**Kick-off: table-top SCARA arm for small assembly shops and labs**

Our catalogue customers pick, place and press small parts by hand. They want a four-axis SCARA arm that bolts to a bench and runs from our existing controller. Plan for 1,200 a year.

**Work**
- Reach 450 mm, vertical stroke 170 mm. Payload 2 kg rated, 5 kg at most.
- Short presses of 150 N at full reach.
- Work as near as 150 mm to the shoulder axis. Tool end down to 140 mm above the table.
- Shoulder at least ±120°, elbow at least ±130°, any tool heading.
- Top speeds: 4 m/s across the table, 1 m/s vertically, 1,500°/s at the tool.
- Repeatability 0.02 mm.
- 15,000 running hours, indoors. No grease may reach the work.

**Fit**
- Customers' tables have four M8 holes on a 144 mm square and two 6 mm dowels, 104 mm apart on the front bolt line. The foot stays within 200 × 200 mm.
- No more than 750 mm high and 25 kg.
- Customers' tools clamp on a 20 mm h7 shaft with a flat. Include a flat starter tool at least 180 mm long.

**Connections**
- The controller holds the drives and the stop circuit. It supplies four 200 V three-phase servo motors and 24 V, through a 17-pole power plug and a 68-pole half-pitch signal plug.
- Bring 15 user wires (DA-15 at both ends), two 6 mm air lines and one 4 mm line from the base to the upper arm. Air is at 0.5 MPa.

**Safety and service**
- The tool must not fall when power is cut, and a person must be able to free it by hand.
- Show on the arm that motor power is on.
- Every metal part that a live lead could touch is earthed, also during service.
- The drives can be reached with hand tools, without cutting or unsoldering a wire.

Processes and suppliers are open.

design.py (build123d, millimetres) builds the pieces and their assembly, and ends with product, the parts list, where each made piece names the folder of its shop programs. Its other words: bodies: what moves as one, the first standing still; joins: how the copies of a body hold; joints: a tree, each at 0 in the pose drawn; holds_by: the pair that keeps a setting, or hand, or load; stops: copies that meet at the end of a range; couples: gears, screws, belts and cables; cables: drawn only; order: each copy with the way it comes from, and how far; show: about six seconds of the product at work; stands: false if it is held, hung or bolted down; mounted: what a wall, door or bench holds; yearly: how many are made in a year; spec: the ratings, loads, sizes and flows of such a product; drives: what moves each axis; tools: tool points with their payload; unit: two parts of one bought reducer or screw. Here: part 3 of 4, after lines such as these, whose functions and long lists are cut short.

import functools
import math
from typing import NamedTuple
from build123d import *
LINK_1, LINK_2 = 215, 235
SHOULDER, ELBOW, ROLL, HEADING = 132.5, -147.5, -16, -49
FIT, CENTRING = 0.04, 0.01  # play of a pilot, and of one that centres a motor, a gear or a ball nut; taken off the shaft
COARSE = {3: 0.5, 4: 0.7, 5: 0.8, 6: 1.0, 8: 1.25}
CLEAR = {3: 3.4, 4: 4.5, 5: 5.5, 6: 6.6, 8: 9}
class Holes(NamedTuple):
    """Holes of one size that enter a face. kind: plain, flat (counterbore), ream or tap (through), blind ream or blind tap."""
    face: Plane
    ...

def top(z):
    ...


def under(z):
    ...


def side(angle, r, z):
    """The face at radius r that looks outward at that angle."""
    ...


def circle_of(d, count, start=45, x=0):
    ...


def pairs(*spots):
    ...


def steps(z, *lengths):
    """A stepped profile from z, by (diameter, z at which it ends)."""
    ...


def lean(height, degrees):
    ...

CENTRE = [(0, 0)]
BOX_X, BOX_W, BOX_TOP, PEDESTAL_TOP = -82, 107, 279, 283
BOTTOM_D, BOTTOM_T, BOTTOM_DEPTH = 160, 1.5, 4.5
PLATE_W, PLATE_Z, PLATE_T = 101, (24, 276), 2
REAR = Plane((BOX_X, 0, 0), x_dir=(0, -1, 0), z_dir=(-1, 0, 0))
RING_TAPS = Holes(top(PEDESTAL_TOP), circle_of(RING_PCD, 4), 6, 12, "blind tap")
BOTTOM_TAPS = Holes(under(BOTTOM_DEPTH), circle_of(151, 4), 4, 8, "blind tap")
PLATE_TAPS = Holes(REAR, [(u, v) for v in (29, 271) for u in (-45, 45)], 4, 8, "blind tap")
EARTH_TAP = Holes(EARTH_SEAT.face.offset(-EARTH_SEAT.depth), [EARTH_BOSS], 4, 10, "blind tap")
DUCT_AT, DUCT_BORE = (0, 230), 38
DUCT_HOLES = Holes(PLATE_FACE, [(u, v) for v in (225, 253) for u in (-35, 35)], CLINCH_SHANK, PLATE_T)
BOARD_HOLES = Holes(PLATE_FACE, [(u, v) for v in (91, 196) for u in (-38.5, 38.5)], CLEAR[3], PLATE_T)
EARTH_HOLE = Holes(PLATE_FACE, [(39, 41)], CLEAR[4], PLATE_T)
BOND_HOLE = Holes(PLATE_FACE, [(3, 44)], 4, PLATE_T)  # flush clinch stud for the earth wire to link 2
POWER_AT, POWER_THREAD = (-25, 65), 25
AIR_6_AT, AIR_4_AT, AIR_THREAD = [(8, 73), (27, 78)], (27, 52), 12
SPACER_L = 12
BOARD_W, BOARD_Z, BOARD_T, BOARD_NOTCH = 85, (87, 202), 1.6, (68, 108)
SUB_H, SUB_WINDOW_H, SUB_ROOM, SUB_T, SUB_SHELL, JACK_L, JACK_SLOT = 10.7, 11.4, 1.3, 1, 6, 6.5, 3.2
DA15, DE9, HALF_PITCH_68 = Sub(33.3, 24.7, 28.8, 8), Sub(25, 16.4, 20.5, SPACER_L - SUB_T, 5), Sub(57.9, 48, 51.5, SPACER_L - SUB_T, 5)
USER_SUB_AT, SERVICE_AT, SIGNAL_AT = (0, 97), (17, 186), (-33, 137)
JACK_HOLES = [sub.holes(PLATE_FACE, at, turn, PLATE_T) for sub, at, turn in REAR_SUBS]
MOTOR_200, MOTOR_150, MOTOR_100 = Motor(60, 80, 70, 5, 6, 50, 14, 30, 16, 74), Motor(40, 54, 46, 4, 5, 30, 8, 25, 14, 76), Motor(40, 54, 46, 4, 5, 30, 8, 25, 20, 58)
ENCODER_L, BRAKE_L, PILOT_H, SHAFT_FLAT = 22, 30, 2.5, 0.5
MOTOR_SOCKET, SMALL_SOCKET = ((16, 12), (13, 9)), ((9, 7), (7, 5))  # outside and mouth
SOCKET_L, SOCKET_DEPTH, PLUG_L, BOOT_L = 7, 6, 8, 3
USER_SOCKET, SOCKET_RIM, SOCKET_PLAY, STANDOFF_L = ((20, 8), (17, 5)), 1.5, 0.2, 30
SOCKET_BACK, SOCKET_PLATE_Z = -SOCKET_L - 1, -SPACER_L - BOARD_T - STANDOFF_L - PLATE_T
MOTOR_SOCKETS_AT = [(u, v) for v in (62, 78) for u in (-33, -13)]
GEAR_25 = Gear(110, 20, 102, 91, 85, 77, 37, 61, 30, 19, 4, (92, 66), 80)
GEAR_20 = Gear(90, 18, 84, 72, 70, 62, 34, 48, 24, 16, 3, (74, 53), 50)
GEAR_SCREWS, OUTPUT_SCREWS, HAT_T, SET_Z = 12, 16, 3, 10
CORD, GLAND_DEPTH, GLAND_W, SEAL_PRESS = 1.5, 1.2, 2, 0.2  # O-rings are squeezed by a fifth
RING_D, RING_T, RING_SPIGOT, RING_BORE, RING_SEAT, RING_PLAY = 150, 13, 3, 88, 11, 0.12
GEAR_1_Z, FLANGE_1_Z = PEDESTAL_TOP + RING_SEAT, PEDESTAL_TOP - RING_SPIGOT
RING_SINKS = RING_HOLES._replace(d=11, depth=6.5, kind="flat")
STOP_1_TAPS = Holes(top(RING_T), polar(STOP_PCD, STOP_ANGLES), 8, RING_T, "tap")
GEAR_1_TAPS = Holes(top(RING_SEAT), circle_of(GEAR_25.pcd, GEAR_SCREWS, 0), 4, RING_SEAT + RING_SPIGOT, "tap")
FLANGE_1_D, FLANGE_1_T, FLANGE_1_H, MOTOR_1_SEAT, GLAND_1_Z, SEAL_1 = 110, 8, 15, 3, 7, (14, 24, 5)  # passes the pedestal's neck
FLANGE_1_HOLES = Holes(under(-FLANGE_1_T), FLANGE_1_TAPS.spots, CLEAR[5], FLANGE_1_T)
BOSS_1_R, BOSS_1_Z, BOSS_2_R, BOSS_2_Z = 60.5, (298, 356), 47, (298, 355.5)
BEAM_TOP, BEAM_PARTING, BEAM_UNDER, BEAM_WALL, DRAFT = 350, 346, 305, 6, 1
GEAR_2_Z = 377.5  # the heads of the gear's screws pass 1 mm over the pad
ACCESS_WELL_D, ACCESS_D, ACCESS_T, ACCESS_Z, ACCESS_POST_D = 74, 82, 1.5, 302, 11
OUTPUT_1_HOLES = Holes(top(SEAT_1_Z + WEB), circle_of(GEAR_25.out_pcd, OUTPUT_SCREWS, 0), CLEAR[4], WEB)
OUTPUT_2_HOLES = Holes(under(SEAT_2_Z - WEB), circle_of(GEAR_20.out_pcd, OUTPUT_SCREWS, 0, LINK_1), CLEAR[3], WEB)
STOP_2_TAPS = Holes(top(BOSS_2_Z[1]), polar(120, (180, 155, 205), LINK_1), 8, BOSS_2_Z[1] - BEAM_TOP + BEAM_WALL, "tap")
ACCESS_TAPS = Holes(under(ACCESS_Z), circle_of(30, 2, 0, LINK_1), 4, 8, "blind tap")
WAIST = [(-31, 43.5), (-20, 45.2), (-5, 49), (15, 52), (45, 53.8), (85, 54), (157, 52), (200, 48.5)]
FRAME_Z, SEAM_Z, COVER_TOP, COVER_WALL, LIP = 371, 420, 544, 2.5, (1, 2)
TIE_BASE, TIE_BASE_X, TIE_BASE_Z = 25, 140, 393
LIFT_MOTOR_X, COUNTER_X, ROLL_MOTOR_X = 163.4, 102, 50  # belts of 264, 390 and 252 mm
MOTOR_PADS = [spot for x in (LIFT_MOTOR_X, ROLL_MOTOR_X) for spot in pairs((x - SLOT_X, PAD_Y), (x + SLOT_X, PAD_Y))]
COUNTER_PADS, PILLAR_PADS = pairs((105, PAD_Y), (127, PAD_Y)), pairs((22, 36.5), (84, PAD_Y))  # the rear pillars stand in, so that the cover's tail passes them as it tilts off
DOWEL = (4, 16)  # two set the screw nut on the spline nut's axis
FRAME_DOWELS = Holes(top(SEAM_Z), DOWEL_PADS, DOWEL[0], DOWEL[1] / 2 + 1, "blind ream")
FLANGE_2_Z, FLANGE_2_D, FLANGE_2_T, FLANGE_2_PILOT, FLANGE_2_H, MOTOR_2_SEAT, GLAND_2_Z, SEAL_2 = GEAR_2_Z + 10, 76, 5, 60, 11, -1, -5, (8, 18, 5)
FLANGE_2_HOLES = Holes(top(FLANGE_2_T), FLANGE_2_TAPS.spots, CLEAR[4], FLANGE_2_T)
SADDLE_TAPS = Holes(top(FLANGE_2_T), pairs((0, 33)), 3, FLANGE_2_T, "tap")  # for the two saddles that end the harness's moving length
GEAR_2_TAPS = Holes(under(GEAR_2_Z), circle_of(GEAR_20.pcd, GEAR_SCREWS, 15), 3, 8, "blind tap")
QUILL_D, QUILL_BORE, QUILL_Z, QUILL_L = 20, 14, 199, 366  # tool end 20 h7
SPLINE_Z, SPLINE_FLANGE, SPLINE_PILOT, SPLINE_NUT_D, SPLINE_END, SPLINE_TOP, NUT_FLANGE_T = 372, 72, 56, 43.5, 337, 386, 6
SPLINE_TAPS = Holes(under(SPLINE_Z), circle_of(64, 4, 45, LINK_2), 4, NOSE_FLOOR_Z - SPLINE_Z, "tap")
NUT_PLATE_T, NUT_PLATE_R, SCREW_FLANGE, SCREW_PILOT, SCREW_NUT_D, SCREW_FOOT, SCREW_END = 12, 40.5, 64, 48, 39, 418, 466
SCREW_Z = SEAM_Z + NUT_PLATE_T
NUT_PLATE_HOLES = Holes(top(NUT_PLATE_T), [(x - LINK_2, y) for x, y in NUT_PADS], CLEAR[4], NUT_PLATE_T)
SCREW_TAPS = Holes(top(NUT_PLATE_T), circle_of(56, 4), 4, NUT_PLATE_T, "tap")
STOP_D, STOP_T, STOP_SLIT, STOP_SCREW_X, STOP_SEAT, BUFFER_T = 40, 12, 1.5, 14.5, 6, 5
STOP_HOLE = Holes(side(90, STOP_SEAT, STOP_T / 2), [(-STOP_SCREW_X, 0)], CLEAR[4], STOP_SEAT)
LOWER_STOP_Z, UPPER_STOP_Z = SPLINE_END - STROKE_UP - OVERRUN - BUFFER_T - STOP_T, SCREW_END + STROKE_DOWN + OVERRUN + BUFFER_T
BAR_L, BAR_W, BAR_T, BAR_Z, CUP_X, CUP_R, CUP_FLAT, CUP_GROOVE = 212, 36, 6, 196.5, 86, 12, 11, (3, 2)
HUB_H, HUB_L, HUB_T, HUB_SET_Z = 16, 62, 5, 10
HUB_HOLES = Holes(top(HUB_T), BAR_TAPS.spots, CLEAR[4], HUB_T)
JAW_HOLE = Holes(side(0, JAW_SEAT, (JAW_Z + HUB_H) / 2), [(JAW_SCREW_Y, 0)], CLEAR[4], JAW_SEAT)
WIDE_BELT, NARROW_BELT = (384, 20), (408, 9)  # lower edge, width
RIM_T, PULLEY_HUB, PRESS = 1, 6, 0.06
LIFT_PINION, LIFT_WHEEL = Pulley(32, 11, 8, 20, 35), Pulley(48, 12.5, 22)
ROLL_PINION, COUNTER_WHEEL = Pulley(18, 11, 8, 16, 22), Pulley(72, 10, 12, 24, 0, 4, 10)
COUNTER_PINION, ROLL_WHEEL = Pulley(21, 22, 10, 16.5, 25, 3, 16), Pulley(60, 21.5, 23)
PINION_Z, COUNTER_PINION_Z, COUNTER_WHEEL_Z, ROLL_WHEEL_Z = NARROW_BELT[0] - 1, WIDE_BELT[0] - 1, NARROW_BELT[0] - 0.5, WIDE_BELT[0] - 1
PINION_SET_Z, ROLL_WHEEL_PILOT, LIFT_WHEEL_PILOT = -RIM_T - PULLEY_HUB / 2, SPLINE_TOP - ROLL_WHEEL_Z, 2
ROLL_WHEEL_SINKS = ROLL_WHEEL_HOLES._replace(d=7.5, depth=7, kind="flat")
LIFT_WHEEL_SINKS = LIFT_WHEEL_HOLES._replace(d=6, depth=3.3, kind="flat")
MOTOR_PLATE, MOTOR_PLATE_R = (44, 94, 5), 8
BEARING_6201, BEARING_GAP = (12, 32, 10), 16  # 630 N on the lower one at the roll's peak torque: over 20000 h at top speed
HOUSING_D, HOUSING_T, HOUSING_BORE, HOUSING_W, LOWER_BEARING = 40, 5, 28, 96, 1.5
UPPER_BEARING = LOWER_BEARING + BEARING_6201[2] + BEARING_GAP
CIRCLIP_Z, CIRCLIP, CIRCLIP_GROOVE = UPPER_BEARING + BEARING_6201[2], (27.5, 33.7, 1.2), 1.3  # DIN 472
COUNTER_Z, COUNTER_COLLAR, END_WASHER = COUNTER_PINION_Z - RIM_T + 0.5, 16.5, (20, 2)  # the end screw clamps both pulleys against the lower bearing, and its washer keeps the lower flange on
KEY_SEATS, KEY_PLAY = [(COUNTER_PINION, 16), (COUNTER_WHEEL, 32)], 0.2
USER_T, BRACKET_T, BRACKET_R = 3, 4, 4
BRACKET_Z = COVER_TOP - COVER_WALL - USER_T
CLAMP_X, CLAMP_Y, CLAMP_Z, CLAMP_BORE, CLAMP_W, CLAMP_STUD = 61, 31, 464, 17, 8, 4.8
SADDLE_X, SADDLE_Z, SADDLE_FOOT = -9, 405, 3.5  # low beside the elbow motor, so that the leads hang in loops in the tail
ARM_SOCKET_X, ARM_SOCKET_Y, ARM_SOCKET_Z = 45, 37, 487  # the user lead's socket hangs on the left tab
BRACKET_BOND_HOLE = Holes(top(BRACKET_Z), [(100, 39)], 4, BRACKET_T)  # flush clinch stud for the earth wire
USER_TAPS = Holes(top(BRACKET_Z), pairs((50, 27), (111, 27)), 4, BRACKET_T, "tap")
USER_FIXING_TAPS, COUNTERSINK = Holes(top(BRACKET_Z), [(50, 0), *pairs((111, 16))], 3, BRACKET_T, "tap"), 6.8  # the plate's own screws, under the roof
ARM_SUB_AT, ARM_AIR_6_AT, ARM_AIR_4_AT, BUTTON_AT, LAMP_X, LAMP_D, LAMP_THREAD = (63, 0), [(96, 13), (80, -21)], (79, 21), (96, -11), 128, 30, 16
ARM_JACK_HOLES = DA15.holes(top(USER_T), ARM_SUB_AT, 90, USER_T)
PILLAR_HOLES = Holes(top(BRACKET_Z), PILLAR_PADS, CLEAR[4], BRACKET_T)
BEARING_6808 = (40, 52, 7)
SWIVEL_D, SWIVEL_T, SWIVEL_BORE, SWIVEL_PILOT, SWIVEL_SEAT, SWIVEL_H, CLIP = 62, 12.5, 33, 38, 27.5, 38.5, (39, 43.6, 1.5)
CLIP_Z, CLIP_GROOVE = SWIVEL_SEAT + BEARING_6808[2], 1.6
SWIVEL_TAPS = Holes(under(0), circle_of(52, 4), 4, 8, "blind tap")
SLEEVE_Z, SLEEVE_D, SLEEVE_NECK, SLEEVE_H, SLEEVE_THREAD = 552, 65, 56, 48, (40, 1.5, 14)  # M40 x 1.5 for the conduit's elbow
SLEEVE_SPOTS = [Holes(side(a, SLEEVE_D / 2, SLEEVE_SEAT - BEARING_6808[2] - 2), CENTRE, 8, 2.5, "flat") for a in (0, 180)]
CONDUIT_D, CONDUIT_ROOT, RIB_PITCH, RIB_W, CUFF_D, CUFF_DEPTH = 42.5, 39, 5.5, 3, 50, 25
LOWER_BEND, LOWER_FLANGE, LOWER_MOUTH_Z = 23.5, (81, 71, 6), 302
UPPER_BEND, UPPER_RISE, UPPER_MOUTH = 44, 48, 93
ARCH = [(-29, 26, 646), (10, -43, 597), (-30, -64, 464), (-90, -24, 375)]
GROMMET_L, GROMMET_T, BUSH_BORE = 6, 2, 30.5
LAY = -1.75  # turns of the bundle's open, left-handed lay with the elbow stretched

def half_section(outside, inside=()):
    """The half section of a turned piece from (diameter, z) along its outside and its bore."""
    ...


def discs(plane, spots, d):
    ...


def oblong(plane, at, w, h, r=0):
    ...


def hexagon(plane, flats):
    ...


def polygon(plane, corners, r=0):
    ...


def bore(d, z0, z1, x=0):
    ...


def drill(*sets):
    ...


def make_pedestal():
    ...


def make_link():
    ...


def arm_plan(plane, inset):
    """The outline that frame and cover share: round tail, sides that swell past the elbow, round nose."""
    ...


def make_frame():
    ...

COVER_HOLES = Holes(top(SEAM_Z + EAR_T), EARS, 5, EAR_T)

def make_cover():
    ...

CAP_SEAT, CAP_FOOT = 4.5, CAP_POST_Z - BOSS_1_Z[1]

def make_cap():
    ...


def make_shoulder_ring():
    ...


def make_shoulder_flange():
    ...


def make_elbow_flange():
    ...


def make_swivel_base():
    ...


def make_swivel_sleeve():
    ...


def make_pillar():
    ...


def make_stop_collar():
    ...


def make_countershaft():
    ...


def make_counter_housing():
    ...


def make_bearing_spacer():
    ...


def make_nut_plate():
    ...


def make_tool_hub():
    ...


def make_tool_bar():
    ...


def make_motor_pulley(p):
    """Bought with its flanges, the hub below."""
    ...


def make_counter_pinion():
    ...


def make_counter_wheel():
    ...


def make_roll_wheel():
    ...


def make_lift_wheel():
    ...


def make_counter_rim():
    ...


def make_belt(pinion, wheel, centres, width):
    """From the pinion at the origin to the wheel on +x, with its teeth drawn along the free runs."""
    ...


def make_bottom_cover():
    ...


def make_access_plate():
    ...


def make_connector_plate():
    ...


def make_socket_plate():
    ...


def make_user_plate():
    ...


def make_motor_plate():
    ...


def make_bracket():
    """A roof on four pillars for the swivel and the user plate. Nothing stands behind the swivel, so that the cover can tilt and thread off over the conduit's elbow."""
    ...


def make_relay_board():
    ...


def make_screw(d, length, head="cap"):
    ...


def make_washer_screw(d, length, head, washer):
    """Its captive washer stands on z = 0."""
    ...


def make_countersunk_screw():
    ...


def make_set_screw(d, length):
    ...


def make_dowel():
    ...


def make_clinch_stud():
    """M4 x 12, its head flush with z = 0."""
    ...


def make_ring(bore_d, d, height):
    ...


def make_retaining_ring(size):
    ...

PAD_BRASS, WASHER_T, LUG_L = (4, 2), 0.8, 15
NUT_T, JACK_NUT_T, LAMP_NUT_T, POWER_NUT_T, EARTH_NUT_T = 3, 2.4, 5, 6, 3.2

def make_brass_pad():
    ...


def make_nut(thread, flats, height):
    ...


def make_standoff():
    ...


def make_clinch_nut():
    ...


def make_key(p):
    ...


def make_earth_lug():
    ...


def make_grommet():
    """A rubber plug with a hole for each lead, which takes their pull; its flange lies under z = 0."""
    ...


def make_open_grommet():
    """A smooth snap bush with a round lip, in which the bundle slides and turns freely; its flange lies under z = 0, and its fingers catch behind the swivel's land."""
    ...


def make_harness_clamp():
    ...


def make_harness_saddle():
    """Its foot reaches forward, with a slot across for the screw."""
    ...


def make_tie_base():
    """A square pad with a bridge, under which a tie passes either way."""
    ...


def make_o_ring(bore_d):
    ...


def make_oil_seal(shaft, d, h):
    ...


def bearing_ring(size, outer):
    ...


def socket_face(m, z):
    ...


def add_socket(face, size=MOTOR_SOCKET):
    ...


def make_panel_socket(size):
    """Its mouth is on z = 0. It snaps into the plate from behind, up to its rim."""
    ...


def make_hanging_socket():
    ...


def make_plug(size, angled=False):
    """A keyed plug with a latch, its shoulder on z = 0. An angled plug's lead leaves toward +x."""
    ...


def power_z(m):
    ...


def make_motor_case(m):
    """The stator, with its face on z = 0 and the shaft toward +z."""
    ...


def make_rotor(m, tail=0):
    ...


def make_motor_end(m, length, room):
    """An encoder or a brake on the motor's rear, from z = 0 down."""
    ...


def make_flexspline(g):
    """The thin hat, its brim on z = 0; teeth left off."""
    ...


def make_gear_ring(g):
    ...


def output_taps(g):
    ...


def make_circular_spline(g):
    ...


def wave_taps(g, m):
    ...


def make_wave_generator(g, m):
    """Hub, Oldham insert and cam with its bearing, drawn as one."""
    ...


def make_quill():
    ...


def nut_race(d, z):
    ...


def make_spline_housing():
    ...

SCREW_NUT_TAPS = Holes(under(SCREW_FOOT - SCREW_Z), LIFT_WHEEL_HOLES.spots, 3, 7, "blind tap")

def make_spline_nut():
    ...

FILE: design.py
def make_screw_housing():
    with BuildPart() as housing:
        revolve(half_section(steps(-7, (SCREW_PILOT - CENTRING, 0), (SCREW_FLANGE, NUT_FLANGE_T), (SCREW_PILOT, 21)), [(SCREW_NUT_D + 0.1, -7), *nut_race(SCREW_NUT_D + 0.1, 7), (SCREW_NUT_D + 0.1, 21)]), Axis.Z)
        drill(Holes(top(NUT_FLANGE_T), SCREW_TAPS.spots, CLEAR[4], NUT_FLANGE_T))
    return housing.part


def make_screw_nut():
    low, high = SCREW_FOOT - SCREW_Z, SCREW_END - SCREW_Z
    with BuildPart() as nut:
        revolve(half_section([(SCREW_NUT_D, low), *nut_race(SCREW_NUT_D, 7), (SCREW_NUT_D, 21), (32, 21), (32, high)], steps(low, (QUILL_D + 0.1, high))), Axis.Z)
        drill(SCREW_NUT_TAPS)
    return nut.part


def sub_posts(sub):
    return Holes(top(SUB_T), circle_of(sub.posts, 2, 0), 3 if sub.inserts else 3.1, SUB_T + sub.inserts)


def make_d_sub(sub):
    """Its flange lies on z = 0, the shell stands outward."""
    shell = lambda plane, inset: polygon(plane, [(inset + 0.7 - sub.shell / 2, inset - 4), (sub.shell / 2 - 0.7 - inset, inset - 4), (sub.shell / 2 - inset, 4 - inset), (inset - sub.shell / 2, 4 - inset)], 2.5 - inset)
    with BuildPart() as connector:
        extrude(oblong(top(0), (0, 0), sub.posts + 6, 12.5, 1), SUB_T)
        extrude(shell(top(SUB_T), 0), SUB_SHELL)
        extrude(shell(top(SUB_T + SUB_SHELL), 0.8), -4.5, mode=Mode.SUBTRACT)
        extrude(oblong(top(SUB_T + 1.5), (0, 0), sub.shell - 6, 3, 1), 4)
        extrude(oblong(top(0), (0, 0), sub.window - SUB_ROOM, SUB_H, 2.5), -4)
        extrude(oblong(top(0), (0, 0), sub.shell - 2, 7, 1.5), -sub.back)
        if sub.inserts:
            extrude(discs(top(0), sub_posts(sub).spots, 5.5), -sub.inserts)
        drill(sub_posts(sub))
    return connector.part


def make_jack_post(height):
    with BuildPart() as jack:
        extrude(hexagon(top(0), 4.7), height)
        extrude(discs(top(0), CENTRE, 3), -JACK_L)
        bore(2.5, 0.5, height)
    return jack.part


POWER_BACK, AIR_BACK, PANEL_BACK, LENS_Z = 15, 15, 11, 12.5
PANEL_SOCKET = under(-PANEL_BACK - SOCKET_L)


def make_power_connector():
    with BuildPart() as connector:
        revolve(half_section(steps(-POWER_BACK, (POWER_THREAD, 0), (34, 3), (31, 9), (32.5, 17))), Axis.Z)
        bore(27, 6, 17)
        extrude(discs(top(6), [*circle_of(20, 11), *circle_of(10, 5), *CENTRE], 1.6), 8)
        extrude(oblong(top(6), (0, 13.3), 3, 2), 11)
    return connector.part


def make_air_fitting(tube_d):
    body = tube_d + 6.5
    with BuildPart() as fitting:
        revolve(half_section(steps(-AIR_BACK, (AIR_THREAD, 0), (body, 13 + tube_d), (body - 4, 14.5 + tube_d), (body - 1, 16 + tube_d))), Axis.Z)
        extrude(hexagon(top(0), 12 + tube_d / 1.5), 5)
        revolve(half_section(steps(-AIR_BACK, (tube_d, -3), (tube_d - 1.5, 4), (tube_d, 16 + tube_d))), Axis.Z, mode=Mode.SUBTRACT)
    return fitting.part


def make_button_body():
    with BuildPart() as body:
        revolve(half_section([*steps(-PANEL_BACK, (AIR_THREAD, 0), (18, 6)), (15, 8)]), Axis.Z)
        add_socket(PANEL_SOCKET, SMALL_SOCKET)
    return body.part


def make_button_cap():
    with BuildPart() as cap:
        revolve(half_section([(13, 8), (13, 10.5), (11, 11.5)]), Axis.Z)
    return cap.part


def make_lamp_base():
    with BuildPart() as base:
        revolve(half_section([*steps(-PANEL_BACK, (LAMP_THREAD, 0), (LAMP_D, COVER_WALL + 3)), (27, COVER_WALL + 5), (27, LENS_Z)]), Axis.Z)
        add_socket(PANEL_SOCKET, SMALL_SOCKET)
    return base.part


def make_lamp_lens():
    with BuildPart() as lens:
        revolve(half_section([(23, LENS_Z), (21.5, LENS_Z + 17)]), Axis.Z)
        fillet(lens.edges().sort_by(Axis.Z)[-1], 8)
    return lens.part


def add_cuff(mouth, length, blend, root):
    """The elbow's socket for the conduit: a bead at its mouth, a cone down to the bend, and at each side the outline of the clip in its window."""
    at = mouth.location
    with BuildPart() as cuff:
        revolve(half_section([(root, -length), *steps(blend - length, (CUFF_D, -3), (CUFF_D + 1.6, -0.8)), (CUFF_D, 0)]), Axis.Z)
        for angle in (0, 180):
            with BuildSketch(side(angle, CONDUIT_D / 2 + 0.5, -11)):
                Rectangle(21, 9)
                Rectangle(18.6, 6.6, mode=Mode.SUBTRACT)
            extrude(amount=5, mode=Mode.SUBTRACT)
    add(at * cuff.part)
    extrude(discs(mouth, CENTRE, CONDUIT_D), -CUFF_DEPTH, mode=Mode.SUBTRACT)


def add_bend(start, radius, d, mode=Mode.ADD):
    """A quarter bend from the plane start toward its x."""
    revolve(discs(start, CENTRE, d), Axis(start.origin + start.x_dir * radius, start.y_dir), 90, mode=mode)


LOWER_START = Plane((0, 0, LOWER_FLANGE[2]), x_dir=(0, 1, 0), z_dir=(0, 0, 1))
LOWER_MOUTH = Plane((0, LOWER_MOUTH_Z - DUCT_AT[1], LOWER_FLANGE[2] + LOWER_BEND), x_dir=(1, 0, 0), z_dir=(0, 1, 0))
UPPER_START = top(UPPER_RISE - UPPER_BEND)
UPPER_END = Plane((UPPER_MOUTH, 0, UPPER_RISE), x_dir=(0, 1, 0), z_dir=(1, 0, 0))


def make_lower_elbow():
    w, h, t = LOWER_FLANGE
    rise = LOWER_MOUTH_Z - DUCT_AT[1] - LOWER_BEND
    with BuildPart() as elbow:
        with BuildSketch() as flange:
            with Locations((0, 8.5)):
                Rectangle(w, h)
            fillet(flange.vertices().group_by(Axis.Y)[0], 24)
            fillet(flange.vertices().group_by(Axis.Y)[-1], 5)
        extrude(amount=t)
        add_bend(LOWER_START, LOWER_BEND, 46.5)
        add_cuff(LOWER_MOUTH, rise, 12, 46.5)
        add_bend(LOWER_START, LOWER_BEND, DUCT_BORE, Mode.SUBTRACT)
        extrude(discs(LOWER_MOUTH, CENTRE, DUCT_BORE), -rise, mode=Mode.SUBTRACT)
        bore(DUCT_BORE, 0, t)
        drill(Holes(top(t), [(u, v - DUCT_AT[1]) for u, v in DUCT_HOLES.spots], CLEAR[4], t))
    return elbow.part


def make_upper_elbow():
    with BuildPart() as elbow:
        revolve(half_section([*steps(2 - SLEEVE_THREAD[2], (SLEEVE_THREAD[0], 0), (54, 3)), (52, UPPER_RISE - UPPER_BEND)]), Axis.Z)
        add_bend(UPPER_START, UPPER_BEND, 42)
        add_cuff(UPPER_END, UPPER_MOUTH - UPPER_BEND, 5, 42)
        add_bend(UPPER_START, UPPER_BEND, SWIVEL_BORE + 1, Mode.SUBTRACT)
        extrude(discs(UPPER_END, CENTRE, SWIVEL_BORE + 1), UPPER_BEND - UPPER_MOUTH, mode=Mode.SUBTRACT)
        bore(SWIVEL_BORE + 1, -SLEEVE_THREAD[2], UPPER_RISE - UPPER_BEND)
    return elbow.part


# ================================================================ where things stand
ON_LINK_1 = Rot(0, 0, SHOULDER)
ON_LINK_2 = ON_LINK_1 * Pos(LINK_1, 0, 0) * Rot(0, 0, ELBOW)
ON_NOSE = ON_LINK_2 * Pos(LINK_2, 0, 0)
ON_QUILL = ON_NOSE * Rot(0, 0, ROLL)
ON_SWIVEL = Pos(ON_LINK_2.position) * Rot(0, 0, HEADING)
ON_PLATE = REAR.location
ON_PANEL = ON_PLATE * Pos(0, 0, PLATE_T)
ON_USER = ON_LINK_2 * Pos(0, 0, BRACKET_Z + USER_T)
AT_LOWER_ELBOW = ON_PANEL * Pos(*DUCT_AT)
AT_UPPER_ELBOW = ON_SWIVEL * Pos(0, 0, SLEEVE_Z + SLEEVE_H)
FLIP = Rot(180, 0, 0)
AT_RING = Pos(0, 0, PEDESTAL_TOP)
AT_GEAR_1, AT_FLANGE_1 = Pos(0, 0, GEAR_1_Z), Pos(0, 0, FLANGE_1_Z)
AT_OUTPUT_1 = ON_LINK_1 * AT_GEAR_1
AT_MOTOR_1, AT_WAVE_1 = AT_FLANGE_1 * Pos(0, 0, MOTOR_1_SEAT) * Rot(0, 0, 180), AT_GEAR_1 * Rot(0, 0, 180)  # its sockets face the rear window
AT_GEAR_2, AT_FLANGE_2 = ON_LINK_2 * Pos(0, 0, GEAR_2_Z) * Rot(0, 0, 15) * FLIP, ON_LINK_2 * Pos(0, 0, FLANGE_2_Z)
AT_OUTPUT_2 = ON_LINK_1 * Pos(LINK_1, 0, GEAR_2_Z) * FLIP
AT_MOTOR_2, AT_WAVE_2 = AT_FLANGE_2 * Pos(0, 0, MOTOR_2_SEAT) * Rot(0, 0, 90) * FLIP, ON_LINK_2 * Pos(0, 0, GEAR_2_Z) * Rot(0, 0, 90) * FLIP
ON_LIFT, ON_COUNTER, ON_ROLL = [ON_LINK_2 * Pos(x, 0, 0) for x in (LIFT_MOTOR_X, COUNTER_X, ROLL_MOTOR_X)]
ON_MOTOR_3 = ON_LIFT * Rot(0, 0, -90)  # its sockets face sideways, clear of the lamp
AT_MOTOR_3, AT_MOTOR_4 = [on * Pos(0, 0, SEAM_Z + MOTOR_PLATE[2]) * FLIP for on in (ON_MOTOR_3, ON_ROLL)]
AT_ENCODER_1, AT_ENCODER_2 = AT_MOTOR_1 * Pos(0, 0, -MOTOR_200.length), AT_MOTOR_2 * Pos(0, 0, -MOTOR_150.length)
AT_BRAKE, AT_ENCODER_4 = AT_MOTOR_3 * Pos(0, 0, -MOTOR_100.length), AT_MOTOR_4 * Pos(0, 0, -MOTOR_100.length)
AT_ENCODER_3 = AT_BRAKE * Pos(0, 0, -BRAKE_L)
MOTORS = [(AT_MOTOR_1, MOTOR_200), (AT_MOTOR_2, MOTOR_150), (AT_MOTOR_3, MOTOR_100), (AT_MOTOR_4, MOTOR_100)]
POWER_PLUGS = [at * socket_face(m, power_z(m)).location for at, m in MOTORS]
ENCODER_PLUGS = [at * socket_face(m, -ENCODER_L / 2).location for at, (_, m) in zip((AT_ENCODER_1, AT_ENCODER_2, AT_ENCODER_3, AT_ENCODER_4), MOTORS)]
BRAKE_PLUG = AT_BRAKE * socket_face(MOTOR_100, -BRAKE_L / 2).location
WAVES = [(AT_WAVE_1, MOTOR_200), (AT_WAVE_2, MOTOR_150)]
AT_LIFT_PINION, AT_ROLL_PINION, AT_COUNTER_PINION = ON_MOTOR_3 * Pos(0, 0, PINION_Z), ON_ROLL * Pos(0, 0, PINION_Z), ON_COUNTER * Pos(0, 0, COUNTER_PINION_Z)

AT_COUNTER_WHEEL, AT_ROLL_WHEEL, AT_LIFT_WHEEL = ON_COUNTER * Pos(0, 0, COUNTER_WHEEL_Z), ON_QUILL * Pos(0, 0, ROLL_WHEEL_Z), ON_NOSE * Pos(0, 0, SCREW_FOOT + LIFT_WHEEL_PILOT - LIFT_WHEEL.width)
AT_STOPS = [ON_QUILL * Pos(0, 0, z) * Rot(0, 0, -20) for z in (LOWER_STOP_Z, UPPER_STOP_Z)]
AT_BAR, AT_HUB = ON_QUILL * Pos(0, 0, BAR_Z), ON_QUILL * Pos(0, 0, BAR_Z + BAR_T)
AT_SWIVEL_BASE, AT_SLEEVE = ON_LINK_2 * Pos(0, 0, BRACKET_Z), ON_SWIVEL * Pos(0, 0, SLEEVE_Z)
AT_BOARD = ON_PLATE * Pos(0, 0, -SPACER_L) * Rot(0, 180, 0)
AT_LAMP, AT_BUTTON = ON_USER * Pos(LAMP_X, 0), ON_USER * Pos(*BUTTON_AT)
LAMP_PLUG, BUTTON_PLUG = [at * PANEL_SOCKET.location for at in (AT_LAMP, AT_BUTTON)]
AT_ARM_SUB = ON_USER * Pos(*ARM_SUB_AT) * Rot(0, 0, 90)
USER_JACKS = [(ON_PLATE, JACK_HOLES[0], 30), (ON_LINK_2 * Pos(0, 0, BRACKET_Z), ARM_JACK_HOLES, 0)]  # each nut turns a flat to the shell
AT_AIR_6 = [*[ON_PANEL * Pos(*at) for at in AIR_6_AT], *[ON_USER * Pos(*at) for at in ARM_AIR_6_AT]]
AT_AIR_4 = [ON_PANEL * Pos(*AIR_4_AT), ON_USER * Pos(*ARM_AIR_4_AT)]
AT_EARTH_STUD = ON_PLATE * EARTH_HOLE.seats()[0]
AT_BOND_STUDS = [ON_PLATE * BOND_HOLE.seats()[0] * FLIP, ON_LINK_2 * BRACKET_BOND_HOLE.seats()[0] * FLIP]
AT_EARTH = [AT_EARTH_STUD * Pos(0, 0, -PLATE_T) * Rot(0, 180, 0), AT_BOND_STUDS[0] * Pos(0, 0, PLATE_T), AT_BOND_STUDS[1] * Pos(0, 0, BRACKET_T), *EARTH_TAP.seats()]
# The lugs: the supply's; the pedestal wire's on the rear stud; the harness's in link 2, and on the rear stud under a nut of its own; the pedestal wire's on the boss
AT_LUGS = [AT_EARTH[0] * Pos(0, 0, WASHER_T + EARTH_NUT_T), AT_EARTH[1] * Pos(0, 0, WASHER_T) * Rot(0, 0, -90), AT_EARTH[2] * Pos(0, 0, WASHER_T),
           AT_EARTH[1] * Pos(0, 0, 2 * WASHER_T + EARTH_NUT_T) * Rot(0, 0, -50), AT_EARTH[3] * Pos(0, 0, WASHER_T)]
AT_EARTH_NUTS = [AT_EARTH[0] * Pos(0, 0, WASHER_T), *[at * Pos(0, 0, WASHER_T) * Rot(0, 0, 30) for at in AT_LUGS[:4]]]  # the first locks the stud to the plate
AT_SOCKET_PLATE = ON_PLATE * Pos(0, 0, SOCKET_PLATE_Z)
ON_SOCKETS = AT_SOCKET_PLATE * Pos(0, 0, PLATE_T + SOCKET_BACK)
MOTOR_SOCKETS = [ON_SOCKETS * Pos(*at) * FLIP * Rot(0, 0, turn) for at, turn in zip(MOTOR_SOCKETS_AT, (180, 180, 0, 0))]  # the latches face outward
USER_SOCKETS = [ON_SOCKETS * Pos(*USER_SUB_AT) * FLIP, ON_LINK_2 * Pos(ARM_SOCKET_X, ARM_SOCKET_Y, ARM_SOCKET_Z + SOCKET_BACK / 2) * Rot(0, 180, 0)]
AT_STANDOFFS = [AT_BOARD * Pos(-u, v, BOARD_T) for u, v in BOARD_HOLES.spots]
AT_SWIVEL_GROMMET = ON_LINK_2 * Pos(0, 0, BRACKET_Z - BRACKET_T)
AT_CLAMPS = [ON_LINK_2 * Pos(CLAMP_X, way * CLAMP_Y, CLAMP_Z) * Rot(turn, 0, 0) for way, turn in ((1, 0), (-1, 180))]
AT_SADDLES = [ON_LINK_2 * Pos(x, y, SADDLE_Z) for x, y in pairs((SADDLE_X, CLAMP_Y))]
CONDUIT_ENDS = [Plane(AT_UPPER_ELBOW * UPPER_END.location), Plane(AT_LOWER_ELBOW * LOWER_MOUTH.location)]
CONDUIT = Edge.make_spline([CONDUIT_ENDS[0].origin, *map(Vector, ARCH), CONDUIT_ENDS[1].origin], [CONDUIT_ENDS[0].z_dir, -CONDUIT_ENDS[1].z_dir], scale=False)
CROWN, CROWN_BEND, HARNESS_BEND = 0.23, 0.05, 29  # share of the conduit that swings with link 1, and that bends at each side of the shoulder's axis; radius of the bundle in the lower elbow


def on_the_conduit(share):
    return "link 1" if share < CROWN else "base", CONDUIT @ share, CONDUIT % share


def over_the_arch():
    """Body, place and heading along the conduit, from the upper elbow's mouth to the lower one's."""
    shares = [(CROWN - CROWN_BEND) / 2, CROWN - CROWN_BEND, *[CROWN + CROWN_BEND + (1 - CROWN - CROWN_BEND) * k / 7 for k in range(8)]]
    return [("swivel", CONDUIT @ 0, CONDUIT % 0), *map(on_the_conduit, shares)]


def bundle():
    """Sections of the harness, each with its body and its twist in radians a mm, from the swivel's mouth to the rear grommet. Nothing grips it on this way.
    It is stranded, so that each lead passes inside and outside every bend; the elbow opens and closes the lay by 147.5 degrees over 0.8 m."""
    up, outside, twist = Vector(0, 0, 1), BOX_X - GROMMET_L, 360 * LAY - ELBOW
    upper = TangentArc((AT_UPPER_ELBOW * UPPER_START.location).position, (AT_UPPER_ELBOW * Pos(UPPER_BEND, 0, UPPER_RISE)).position, tangent=up)
    lower = TangentArc((outside - HARNESS_BEND, 0, DUCT_AT[1] + HARNESS_BEND), (outside, 0, DUCT_AT[1]), tangent=-up)
    stations = [("link 2", (AT_SWIVEL_GROMMET * Pos(0, 0, -GROMMET_T)).position, up), *[("swivel", upper @ k, upper % k) for k in (0, 0.5, 1)], *over_the_arch(), *[("base", lower @ k, lower % k) for k in (0, 0.5, 1)]]
    lengths = [(b[1] - a[1]).length for a, b in zip(stations, stations[1:])]
    sections = [("link 2", Plane(stations[0][1], x_dir=Plane(ON_LINK_2).x_dir, z_dir=up), 0)]
    for (body, at, heading), length in zip(stations[1:], lengths):
        last = sections[-1][1]
        carried = last.x_dir - (last.z_dir + heading) * last.x_dir.dot(heading) / (1 + last.z_dir.dot(heading))
        sections.append((body, Plane(at, x_dir=carried.rotate(Axis((0, 0, 0), heading), twist * length / sum(lengths)), z_dir=heading), math.radians(twist) / sum(lengths)))
    return [*sections[:-1], *[("base", sections[-1][1].offset(depth), 0) for depth in (0, GROMMET_L + GROMMET_T)]]


BUNDLE = bundle()
AT_PLATE_GROMMET = BUNDLE[-1][1].location * FLIP * Pos(0, 0, GROMMET_T)


def on_the_frame(x, way, z):
    """The place on the frame's outer wall, on the side that way."""
    plan = arm_plan(top(z), lean(SEAM_Z - z, DRAFT) - LIP[0]).face().outer_wire()
    at, beside = [plan.closest_points((x + dx, way * WAIST[5][1], z))[0] for dx in (0, 1)]
    level = (beside - at).cross(Vector(0, 0, -way)).normalized()
    return Plane(at, x_dir=beside - at, z_dir=level - Vector(0, 0, lean(1, DRAFT))).location


def seats(place, holes, grip=0, pick=slice(None)):
    return [place * at for at in holes.seats(grip)[pick]]


def set_screw_at(place, angle, z, tip, length):
    return place * side(angle, tip + length, z).location


def pinion_screws(place, p, length):
    """The first bears on the shaft's flat, the second on its round."""
    return [set_screw_at(place, a, PINION_SET_Z, p.bore / 2 - flat, length) for a, flat in ((0, SHAFT_FLAT), (90, 0))]


def motor_screws(place, m, pick=slice(None)):
    return seats(place, Holes(under(-m.ear), circle_of(m.pcd, 4), m.screw, m.ear), 0, pick)


def key_at(p, z):
    return ON_COUNTER * side(0, p.key_floor, COUNTER_Z + z).location


SLIDING = [Pos(x, y, SEAM_Z + t) for spots, t in ((MOTOR_PADS, MOTOR_PLATE[2]), (COUNTER_PADS, HOUSING_T)) for x, y in spots]

if __name__ == "__main__":
    cap_screw = functools.cache(make_screw)
    button_screw = functools.cache(lambda d, length: make_screw(d, length, "button"))
    set_screw, o_ring, ring_of = functools.cache(make_set_screw), functools.cache(make_o_ring), functools.cache(bearing_ring)
    plug, small_plug, pillar, stop_collar, motor_plate = make_plug(MOTOR_SOCKET, True), make_plug(SMALL_SOCKET), make_pillar(), make_stop_collar(), make_motor_plate()
    board_jack, user_jack, brass_pad, dowel, counter_rim = make_jack_post(SUB_SHELL - PLATE_T), make_jack_post(SUB_SHELL - SUB_T), make_brass_pad(), make_dowel(), make_counter_rim()
    slot_screw, countersunk_screw, buffer, harness_clamp = make_washer_screw(4, 12, "cap", (9, WASHER_T)), make_countersunk_screw(), make_ring(QUILL_D + 1, STOP_D, BUFFER_T), make_harness_clamp()
    clinch_nut, clinch_stud, jack_nut = make_clinch_nut(), make_clinch_stud(), make_nut(3, 5.5, JACK_NUT_T)
    lock_washer, earth_lug, earth_nut = make_ring(4.3, 8, WASHER_T), make_earth_lug(), make_nut(4, 7, EARTH_NUT_T)
    motor_socket, harness_plug, user_plug = make_panel_socket(MOTOR_SOCKET), make_plug(MOTOR_SOCKET), make_plug(USER_SOCKET)
    standoff, harness_saddle, tie_base = make_standoff(), make_harness_saddle(), make_tie_base()
    small_case, small_encoder = make_motor_case(MOTOR_100), make_motor_end(MOTOR_100, ENCODER_L, 11)
    d_sub, air_6, air_4, panel_nut, spacer = make_d_sub(DA15), make_air_fitting(6), make_air_fitting(4), make_nut(AIR_THREAD, 15, NUT_T), make_nut(3, 5.5, SPACER_L)
    assembly = Compound(children=[
        Location() * make_pedestal(),  # Pedestal-1
        Pos(0, 0, BOTTOM_DEPTH - BOTTOM_T) * make_bottom_cover(),  # Bottom cover-1
        *[at * button_screw(4, 8) for at in BOTTOM_TAPS.seats(BOTTOM_T)],  # Bottom screw
        AT_RING * make_shoulder_ring(),  # Shoulder ring-1
        *[at * cap_screw(6, 16) for at in RING_TAPS.seats(RING_T - RING_SINKS.depth)],  # Ring screw
        *[at * cap_screw(8, 10) for at in seats(AT_RING, STOP_1_TAPS, 0, slice(2)) + seats(ON_LINK_1, STOP_2_TAPS, 0, slice(1))],  # Stop bolt
        AT_GEAR_1 * make_flexspline(GEAR_25),  # Shoulder flexspline-1
        AT_GEAR_1 * make_gear_ring(GEAR_25),  # Shoulder bearing ring-1
        AT_OUTPUT_1 * make_circular_spline(GEAR_25),  # Shoulder circular spline-1
        AT_WAVE_1 * make_wave_generator(GEAR_25, MOTOR_200),  # Shoulder wave generator-1
        AT_GEAR_1 * Pos(0, 0, GLAND_DEPTH / 2) * o_ring(GEAR_25.seals[0]),  # Shoulder brim O-ring-1
        AT_GEAR_1 * Pos(0, 0, GEAR_25.height - GLAND_DEPTH / 2) * o_ring(GEAR_25.seals[1]),  # Shoulder output O-ring-1
        *[at * cap_screw(4, 30) for at in seats(AT_RING, GEAR_1_TAPS, GEAR_25.ring_h)],  # Shoulder gear screw
        AT_FLANGE_1 * make_shoulder_flange(),  # Shoulder motor flange-1
        AT_FLANGE_1 * Pos(0, 0, FLANGE_1_H - SEAL_1[2]) * make_oil_seal(*SEAL_1),  # Shoulder oil seal-1
        AT_FLANGE_1 * Pos(0, 0, GLAND_1_Z) * o_ring(RING_BORE - 2 * CORD),  # Shoulder flange O-ring-1
        *[at * cap_screw(5, 16) for at in seats(AT_FLANGE_1, FLANGE_1_HOLES)],  # Shoulder flange screw
        AT_MOTOR_1 * make_motor_case(MOTOR_200),  # Shoulder stator-1
        AT_MOTOR_1 * make_rotor(MOTOR_200),  # Shoulder rotor-1
        AT_ENCODER_1 * make_motor_end(MOTOR_200, ENCODER_L, 11),  # Shoulder encoder-1
        *[at * cap_screw(5, 12) for at in motor_screws(AT_MOTOR_1, MOTOR_200)],  # Shoulder motor screw
        *[set_screw_at(at, 0, SET_Z, m.shaft / 2 - SHAFT_FLAT, 8) * set_screw(5, 8) for at, m in WAVES],  # Flat set screw
        *[set_screw_at(at, 90, SET_Z, m.shaft / 2, 0) * brass_pad for at, m in WAVES],  # Brass pad
        *[set_screw_at(at, 90, SET_Z, m.shaft / 2 + PAD_BRASS[1], 6) * set_screw(5, 6) for at, m in WAVES],  # Pad set screw
        ON_LINK_1 * make_link(),  # First link-1
        *[at * cap_screw(4, 20) for at in seats(ON_LINK_1, OUTPUT_1_HOLES)],  # Shoulder output screw
        ON_LINK_1 * Pos(0, 0, BOSS_1_Z[1]) * make_cap(),  # Shoulder cap-1
        ON_LINK_1 * Pos(0, 0, BOSS_1_Z[1] + CAP_SEAT) * button_screw(3, 12),  # Cap screw-1
        ON_LINK_1 * Pos(LINK_1, 0, ACCESS_Z - ACCESS_T) * make_access_plate(),  # Access plate-1
        *[at * button_screw(4, 8) for at in seats(ON_LINK_1, ACCESS_TAPS, ACCESS_T)],  # Access screw
        *[at * cap_screw(3, 20) for at in seats(ON_LINK_1, OUTPUT_2_HOLES)],  # Elbow output screw
        AT_GEAR_2 * make_flexspline(GEAR_20),  # Elbow flexspline-1
        AT_GEAR_2 * make_gear_ring(GEAR_20),  # Elbow bearing ring-1
        AT_OUTPUT_2 * make_circular_spline(GEAR_20),  # Elbow circular spline-1
        AT_WAVE_2 * make_wave_generator(GEAR_20, MOTOR_150),  # Elbow wave generator-1
        AT_GEAR_2 * Pos(0, 0, GLAND_DEPTH / 2) * o_ring(GEAR_20.seals[0]),  # Elbow brim O-ring-1
        AT_GEAR_2 * Pos(0, 0, GEAR_20.height - GLAND_DEPTH / 2) * o_ring(GEAR_20.seals[1]),  # Elbow output O-ring-1
        *[at * cap_screw(3, 25) for at in seats(ON_LINK_2, GEAR_2_TAPS, GEAR_20.ring_h)],  # Elbow gear screw
        ON_LINK_2 * make_frame(),  # Arm frame-1
        *[ON_LINK_2 * on_the_frame(TIE_BASE_X, way, TIE_BASE_Z) * tie_base for way in (1, -1)],  # Tie base
        AT_FLANGE_2 * make_elbow_flange(),  # Elbow motor flange-1
        AT_FLANGE_2 * Pos(0, 0, SEAL_2[2] - FLANGE_2_H) * FLIP * make_oil_seal(*SEAL_2),  # Elbow oil seal-1
        AT_FLANGE_2 * Pos(0, 0, GLAND_2_Z) * o_ring(FLANGE_2_PILOT - 2 * CORD),  # Elbow flange O-ring-1
        *[at * cap_screw(4, 10) for at in seats(AT_FLANGE_2, FLANGE_2_HOLES)],  # Elbow flange screw
        AT_MOTOR_2 * make_motor_case(MOTOR_150),  # Elbow stator-1
        AT_MOTOR_2 * make_rotor(MOTOR_150),  # Elbow rotor-1
        AT_ENCODER_2 * small_encoder,  # Elbow encoder-1
        *[at * cap_screw(4, 10) for at in motor_screws(AT_MOTOR_2, MOTOR_150)],  # Elbow motor screw
        *[at * harness_saddle for at in AT_SADDLES],  # Harness saddle
        *[at * button_screw(3, 8) for at in seats(AT_FLANGE_2, SADDLE_TAPS, SADDLE_FOOT)],  # Saddle screw
        ON_NOSE * Pos(0, 0, SPLINE_Z) * make_spline_housing(),  # Spline nut bearing-1
        ON_QUILL * Pos(0, 0, SPLINE_Z) * make_spline_nut(),  # Spline nut-1
        *[at * cap_screw(4, 12) for at in seats(ON_LINK_2, SPLINE_TAPS, NUT_FLANGE_T)],  # Spline flange screw
        AT_ROLL_WHEEL * make_roll_wheel(),  # Spline nut pulley-1
        *[at * cap_screw(4, 20) for at in seats(AT_ROLL_WHEEL, ROLL_WHEEL_SINKS, -ROLL_WHEEL_SINKS.depth)],  # Spline pulley screw
        *[at * dowel for at in seats(ON_LINK_2, FRAME_DOWELS, -DOWEL[1] / 2)],  # Nut plate dowel
        ON_NOSE * Pos(0, 0, SEAM_Z) * make_nut_plate(),  # Nut plate-1
        *[at * cap_screw(4, 20) for at in seats(ON_NOSE * Pos(0, 0, SEAM_Z), NUT_PLATE_HOLES)],  # Nut plate screw
        ON_NOSE * Pos(0, 0, SCREW_Z) * make_screw_housing(),  # Screw nut bearing-1
        ON_NOSE * Pos(0, 0, SCREW_Z) * make_screw_nut(),  # Screw nut-1
        *[at * cap_screw(4, 16) for at in seats(ON_NOSE * Pos(0, 0, SEAM_Z), SCREW_TAPS, NUT_FLANGE_T)],  # Screw flange screw
        AT_LIFT_WHEEL * make_lift_wheel(),  # Screw nut pulley-1
        *[at * cap_screw(3, 12) for at in seats(AT_LIFT_WHEEL, LIFT_WHEEL_SINKS, -LIFT_WHEEL_SINKS.depth)],  # Screw pulley screw
        ON_QUILL * Pos(0, 0, QUILL_Z) * make_quill(),  # Quill-1
        *[at * stop_collar for at in AT_STOPS],  # Stop collar
        *[at * STOP_HOLE.seats()[0] * cap_screw(4, 16) for at in AT_STOPS],  # Collar screw
        *[at * Pos(0, 0, z) * buffer for at, z in zip(AT_STOPS, (STOP_T, -BUFFER_T))],  # Buffer
        AT_HUB * make_tool_hub(),  # Tool hub-1
        set_screw_at(AT_HUB, 90, HUB_SET_Z, QUILL_D / 2 - 1, 8) * set_screw(5, 8),  # Hub set screw-1
        AT_HUB * JAW_HOLE.seats()[0] * cap_screw(4, 25),  # Hub clamp screw-1
        AT_BAR * make_tool_bar(),  # Tool bar-1
        *[at * cap_screw(4, 10) for at in seats(AT_HUB, HUB_HOLES)],  # Tool screw
        ON_COUNTER * Pos(0, 0, SEAM_Z) * make_counter_housing(),  # Countershaft housing-1
        *[ON_COUNTER * Pos(0, 0, SEAM_Z + z) * ring_of(BEARING_6201, True) for z in (LOWER_BEARING, UPPER_BEARING)],  # Countershaft outer ring
        *[ON_COUNTER * Pos(0, 0, SEAM_Z + z) * ring_of(BEARING_6201, False) for z in (LOWER_BEARING, UPPER_BEARING)],  # Countershaft inner ring
        ON_COUNTER * Pos(0, 0, SEAM_Z + UPPER_BEARING - BEARING_GAP) * make_bearing_spacer(),  # Bearing spacer-1
        ON_COUNTER * Pos(0, 0, SEAM_Z + CIRCLIP_Z) * make_retaining_ring(CIRCLIP),  # Countershaft circlip-1
        ON_COUNTER * Pos(0, 0, COUNTER_Z) * make_countershaft(),  # Countershaft-1
        key_at(*KEY_SEATS[0]) * make_key(COUNTER_PINION),  # Small key-1
        key_at(*KEY_SEATS[1]) * make_key(COUNTER_WHEEL),  # Large key-1
        AT_COUNTER_WHEEL * make_counter_wheel(),  # Large countershaft pulley-1
        AT_COUNTER_PINION * make_counter_pinion(),  # Small countershaft pulley-1
        *[AT_COUNTER_PINION * at * counter_rim for at in (FLIP, Pos(0, 0, COUNTER_PINION.width))],  # Countershaft pulley flange
        AT_COUNTER_PINION * Pos(0, 0, -RIM_T) * FLIP * make_washer_screw(4, 10, "button", END_WASHER),  # Countershaft end screw-1
        *[on * Pos(0, 0, SEAM_Z) * motor_plate for on in (ON_LIFT, ON_ROLL)],  # Motor plate
        *[ON_LINK_2 * at * slot_screw for at in SLIDING],  # Slot screw
        AT_MOTOR_3 * small_case,  # Lift stator-1
        AT_MOTOR_3 * make_rotor(MOTOR_100, BRAKE_L),  # Lift rotor-1
        AT_BRAKE * make_motor_end(MOTOR_100, BRAKE_L, BRAKE_L),  # Lift brake-1
        AT_ENCODER_3 * small_encoder,  # Lift encoder-1
        AT_LIFT_PINION * make_motor_pulley(LIFT_PINION),  # Lift motor pulley-1
        AT_MOTOR_4 * small_case,  # Roll stator-1
        AT_MOTOR_4 * make_rotor(MOTOR_100),  # Roll rotor-1
        AT_ENCODER_4 * small_encoder,  # Roll encoder-1
        AT_ROLL_PINION * make_motor_pulley(ROLL_PINION),  # Roll motor pulley-1
        *[at * cap_screw(4, 10) for at in motor_screws(AT_MOTOR_3, MOTOR_100) + motor_screws(AT_MOTOR_4, MOTOR_100)],  # Small motor screw
        *[at * set_screw(3, 5) for at in pinion_screws(AT_LIFT_PINION, LIFT_PINION, 5)],  # Long pulley set screw
        *[at * set_screw(3, 4) for at in pinion_screws(AT_ROLL_PINION, ROLL_PINION, 4)],  # Short pulley set screw
        ON_LIFT * Pos(0, 0, NARROW_BELT[0]) * make_belt(LIFT_PINION, LIFT_WHEEL, LINK_2 - LIFT_MOTOR_X, NARROW_BELT[1]),  # Lift belt-1
        ON_ROLL * Pos(0, 0, NARROW_BELT[0]) * make_belt(ROLL_PINION, COUNTER_WHEEL, COUNTER_X - ROLL_MOTOR_X, NARROW_BELT[1]),  # First roll belt-1
        ON_COUNTER * Pos(0, 0, WIDE_BELT[0]) * make_belt(COUNTER_PINION, ROLL_WHEEL, LINK_2 - COUNTER_X, WIDE_BELT[1]),  # Second roll belt-1
        *[at * plug for at in POWER_PLUGS],  # Motor plug
        *[at * plug for at in ENCODER_PLUGS],  # Encoder plug
        BRAKE_PLUG * plug,  # Brake plug-1
        *[ON_LINK_2 * Pos(x, y, SEAM_Z) * pillar for x, y in PILLAR_PADS],  # Pillar
        ON_LINK_2 * make_bracket(),  # Duct bracket-1
        *[at * button_screw(4, 10) for at in seats(ON_LINK_2, PILLAR_HOLES)],  # Bracket screw
        *[at * harness_clamp for at in AT_CLAMPS],  # Harness clamp
        AT_SWIVEL_BASE * make_swivel_base(),  # Swivel base-1
        *[at * cap_screw(4, 10) for at in seats(AT_SWIVEL_BASE, SWIVEL_TAPS, BRACKET_T)],  # Swivel screw
        AT_SWIVEL_BASE * Pos(0, 0, SWIVEL_SEAT) * ring_of(BEARING_6808, False),  # Swivel inner ring-1
        AT_SWIVEL_BASE * Pos(0, 0, SWIVEL_SEAT) * ring_of(BEARING_6808, True),  # Swivel outer ring-1
        AT_SWIVEL_BASE * Pos(0, 0, CLIP_Z) * make_retaining_ring(CLIP),  # Retaining ring-1
        AT_SLEEVE * make_swivel_sleeve(),  # Swivel sleeve-1
        *[AT_SLEEVE * spot.seats(-spot.depth)[0] * button_screw(4, 6) for spot in SLEEVE_SPOTS],  # Sleeve screw
        AT_UPPER_ELBOW * make_upper_elbow(),  # Upper conduit elbow-1
        ON_LINK_2 * Pos(0, 0, BRACKET_Z) * make_user_plate(),  # User plate-1
        *[at * countersunk_screw for at in seats(ON_LINK_2, USER_FIXING_TAPS, USER_T - 0.04)],  # User plate screw
        AT_BUTTON * make_button_body(),  # Brake button-1
        AT_BUTTON * make_button_cap(),  # Brake button cap-1
        BUTTON_PLUG * small_plug,  # Button plug-1
        LAMP_PLUG * small_plug,  # Lamp plug-1
        ON_LINK_2 * make_cover(),  # Arm cover-1
        *[at * button_screw(4, 8) for at in seats(ON_LINK_2, COVER_HOLES)],  # Cover screw
        *[at * button_screw(4, 10) for at in seats(ON_LINK_2, USER_TAPS, COVER_TOP - BRACKET_Z)],  # Roof screw
        AT_LAMP * make_lamp_base(),  # Lamp base-1
        AT_LAMP * make_lamp_lens(),  # Lamp lens-1

        AT_LAMP * Pos(0, 0, -USER_T - LAMP_NUT_T) * Rot(0, 0, 30) * make_nut(LAMP_THREAD, 19, LAMP_NUT_T),  # Lamp nut-1
        ON_PLATE * make_connector_plate(),  # Connector plate-1
        *[at * cap_screw(4, 8) for at in PLATE_TAPS.seats(PLATE_T)],  # Plate screw
        *[ON_PLATE * Pos(*at) * FLIP * clinch_nut for at in DUCT_HOLES.spots],  # Clinch nut
        AT_EARTH_STUD * button_screw(4, 12),  # Earth stud-1
        *[at * clinch_stud for at in AT_BOND_STUDS],  # Bonding stud
        *[at * lock_washer for at in AT_EARTH],  # Earth lock washer
        *[at * earth_lug for at in AT_LUGS],  # Earth lug
        *[at * earth_nut for at in AT_EARTH_NUTS],  # Earth nut
        AT_LUGS[4] * Pos(0, 0, WASHER_T) * button_screw(4, 10),  # Earth screw-1
        AT_PLATE_GROMMET * make_grommet(),  # Rear cable grommet-1
        AT_SWIVEL_GROMMET * make_open_grommet(),  # Swivel cable grommet-1
        *[at * d_sub for at in (ON_PANEL * Pos(*USER_SUB_AT), AT_ARM_SUB)],  # User connector
        ON_PLATE * Pos(*SERVICE_AT, -SUB_T) * make_d_sub(DE9),  # Service connector-1
        ON_PLATE * Pos(*SIGNAL_AT, -SUB_T) * Rot(0, 0, 90) * make_d_sub(HALF_PITCH_68),  # Signal connector-1
        *[at * board_jack for holes in JACK_HOLES[1:] for at in seats(ON_PLATE, holes)],  # Board jack post
        *[at * user_jack for place, holes, _ in USER_JACKS for at in seats(place, holes, SUB_T)],  # User jack post
        *[at * Rot(0, 0, turn) * jack_nut for place, holes, turn in USER_JACKS for at in seats(place, holes, -holes.depth - JACK_NUT_T)],  # Jack nut
        ON_PANEL * Pos(*POWER_AT) * make_power_connector(),  # Power connector-1
        ON_PLATE * Pos(*POWER_AT, -POWER_NUT_T) * Rot(0, 0, 30) * make_nut(POWER_THREAD, 30, POWER_NUT_T),  # Power connector nut-1
        *[at * air_6 for at in AT_AIR_6[0::2]],  # Large air fitting
        *[at * air_6 for at in AT_AIR_6[1::2]],  # White air fitting
        *[at * air_4 for at in AT_AIR_4],  # Small air fitting
        *[ON_PLATE * Pos(*at, -NUT_T) * panel_nut for at in (*AIR_6_AT, AIR_4_AT)],  # Rear panel nut
        *[ON_USER * Pos(*at, -USER_T - NUT_T) * panel_nut for at in (*ARM_AIR_6_AT, ARM_AIR_4_AT, BUTTON_AT)],  # Arm panel nut
        *[ON_PLATE * Pos(*at, -SPACER_L) * spacer for at in BOARD_HOLES.spots],  # Board spacer
        *[at * button_screw(3, 6) for at in seats(ON_PLATE, BOARD_HOLES)],  # Spacer screw
        AT_BOARD * make_relay_board(),  # Relay board-1
        *[at * Pos(0, 0, z) * button_screw(3, 6) for at, z in zip(AT_STANDOFFS, (STANDOFF_L + PLATE_T, STANDOFF_L + PLATE_T, 0, 0))],  # Board screw
        *[at * standoff for at in AT_STANDOFFS[:2]],  # Standoff
        AT_SOCKET_PLATE * make_socket_plate(),  # Socket plate-1
        *[at * motor_socket for at in MOTOR_SOCKETS],  # Motor socket
        *[at * harness_plug for at in MOTOR_SOCKETS],  # Harness plug
        USER_SOCKETS[0] * make_panel_socket(USER_SOCKET),  # Rear user socket-1
        USER_SOCKETS[1] * make_hanging_socket(),  # Arm user socket-1
        *[at * user_plug for at in USER_SOCKETS],  # User plug
        AT_LOWER_ELBOW * make_lower_elbow(),  # Lower conduit elbow-1
        *[at * cap_screw(4, 10) for at in seats(ON_PLATE, DUCT_HOLES, LOWER_FLANGE[2])],  # Duct screw
    ])


# ================================================================ the product
def copies(name, first, last=None):
    """Copies 1 to first, or first to last."""
    return [f"{name}-{k}" for k in (range(first, last + 1) if last else range(1, first + 1))]


def ones(*names):
    return [f"{name}-1" for name in names]


def spot(place, x=0, y=0, z=0):
    return [round(v, 3) for v in (place * Pos(x, y, z)).position]


def way(place, x, y, z):
    return [round(b - a, 4) for a, b in zip(place.position, (place * Pos(x, y, z)).position)]


def thread(d, z0, z1, pitch=None, male=True):
    return {"male": male, "d": d, "pitch": pitch or COARSE[d], "from": [0, 0, z0], "to": [0, 0, z1]}


def threads(*sets):
    return [{"male": False, "d": h.d, "pitch": COARSE[h.d], "from": spot(at), "to": spot(at, z=-h.depth)} for h in sets for at in h.seats()]


def made(folder, material, finish, **more):
    return {"folder": folder, "material": material, "finish": finish, **more}


def bought(name, material, finish, grams, **more):
    return {"bought": name, "material": material, "finish": finish, "grams": grams, **more}


def screws(finish, **sizes):
    return {name.replace("_", " "): {"bought": size, "finish": finish} for name, size in sizes.items()}


def o_ring_piece(bore_d):
    return {"bought": f"ORING {bore_d:g}x{CORD}", "material": "rubber NBR"}


def gear_pieces(joint, g, m, size, grams):
    name = f"strain wave reducer size {size}, {g.ratio}:1, with crossed roller bearing and Oldham-coupled wave generator"
    return {f"{joint} flexspline": bought(name, "steel", "steel", grams[0]), f"{joint} bearing ring": bought(name, "steel", "steel", grams[1]),
            f"{joint} circular spline": bought(name, "steel", "steel", grams[2], threads=threads(output_taps(g))),
            f"{joint} wave generator": bought(name, "steel", "steel", grams[3], threads=threads(*wave_taps(g, m))),
            f"{joint} brim O-ring": o_ring_piece(g.seals[0]), f"{joint} output O-ring": o_ring_piece(g.seals[1])}


def motor_pieces(joint, name, grams):
    return {f"{joint} stator": bought(name, "aluminium", "black paint", grams[0]), f"{joint} rotor": bought(name, "steel", "steel", grams[1]), f"{joint} encoder": bought(name, "PBT-GF30", "#8a1c1c plastic", grams[2])}


CAST, BAR, STEEL, SHEET, STAINLESS = "aluminium A356", "aluminium 6061-T6", "steel C45", "steel DC01", "stainless steel 303"
PLATE, HARD_BAR = "mild steel S235", "aluminium 7075-T6"
IVORY, BLACK, DARK = "#e6e1cf paint", "#151517 plastic", "blackened steel"
QUILL_SET = "ball screw spline 20 mm, lead 20, hollow, with rotary nuts"
LIFT_MOTOR = "AC servo motor 200 V 100 W, 40 mm flange, with absolute encoder and 24 V spring-applied brake"
LAMP, BUTTON, SWIVEL_BEARING = "indicator light 24 V 0.5 W, amber dome, with keyed socket", "momentary push button 24 V 1 A, with keyed socket", "ball bearing 6808, 40 x 52 x 7"

PIECES = {
    "Pedestal": made("pedestal", CAST, IVORY),
    "First link": made("first_link", CAST, IVORY),
    "Arm frame": made("arm_frame", CAST, IVORY),
    "Arm cover": made("arm_cover", "ABS V0", "#eeeef2 plastic"),
    "Shoulder cap": made("shoulder_cap", "ABS V0", "#1d2a8c plastic"),
    "Shoulder ring": made("shoulder_ring", BAR, "aluminium"),
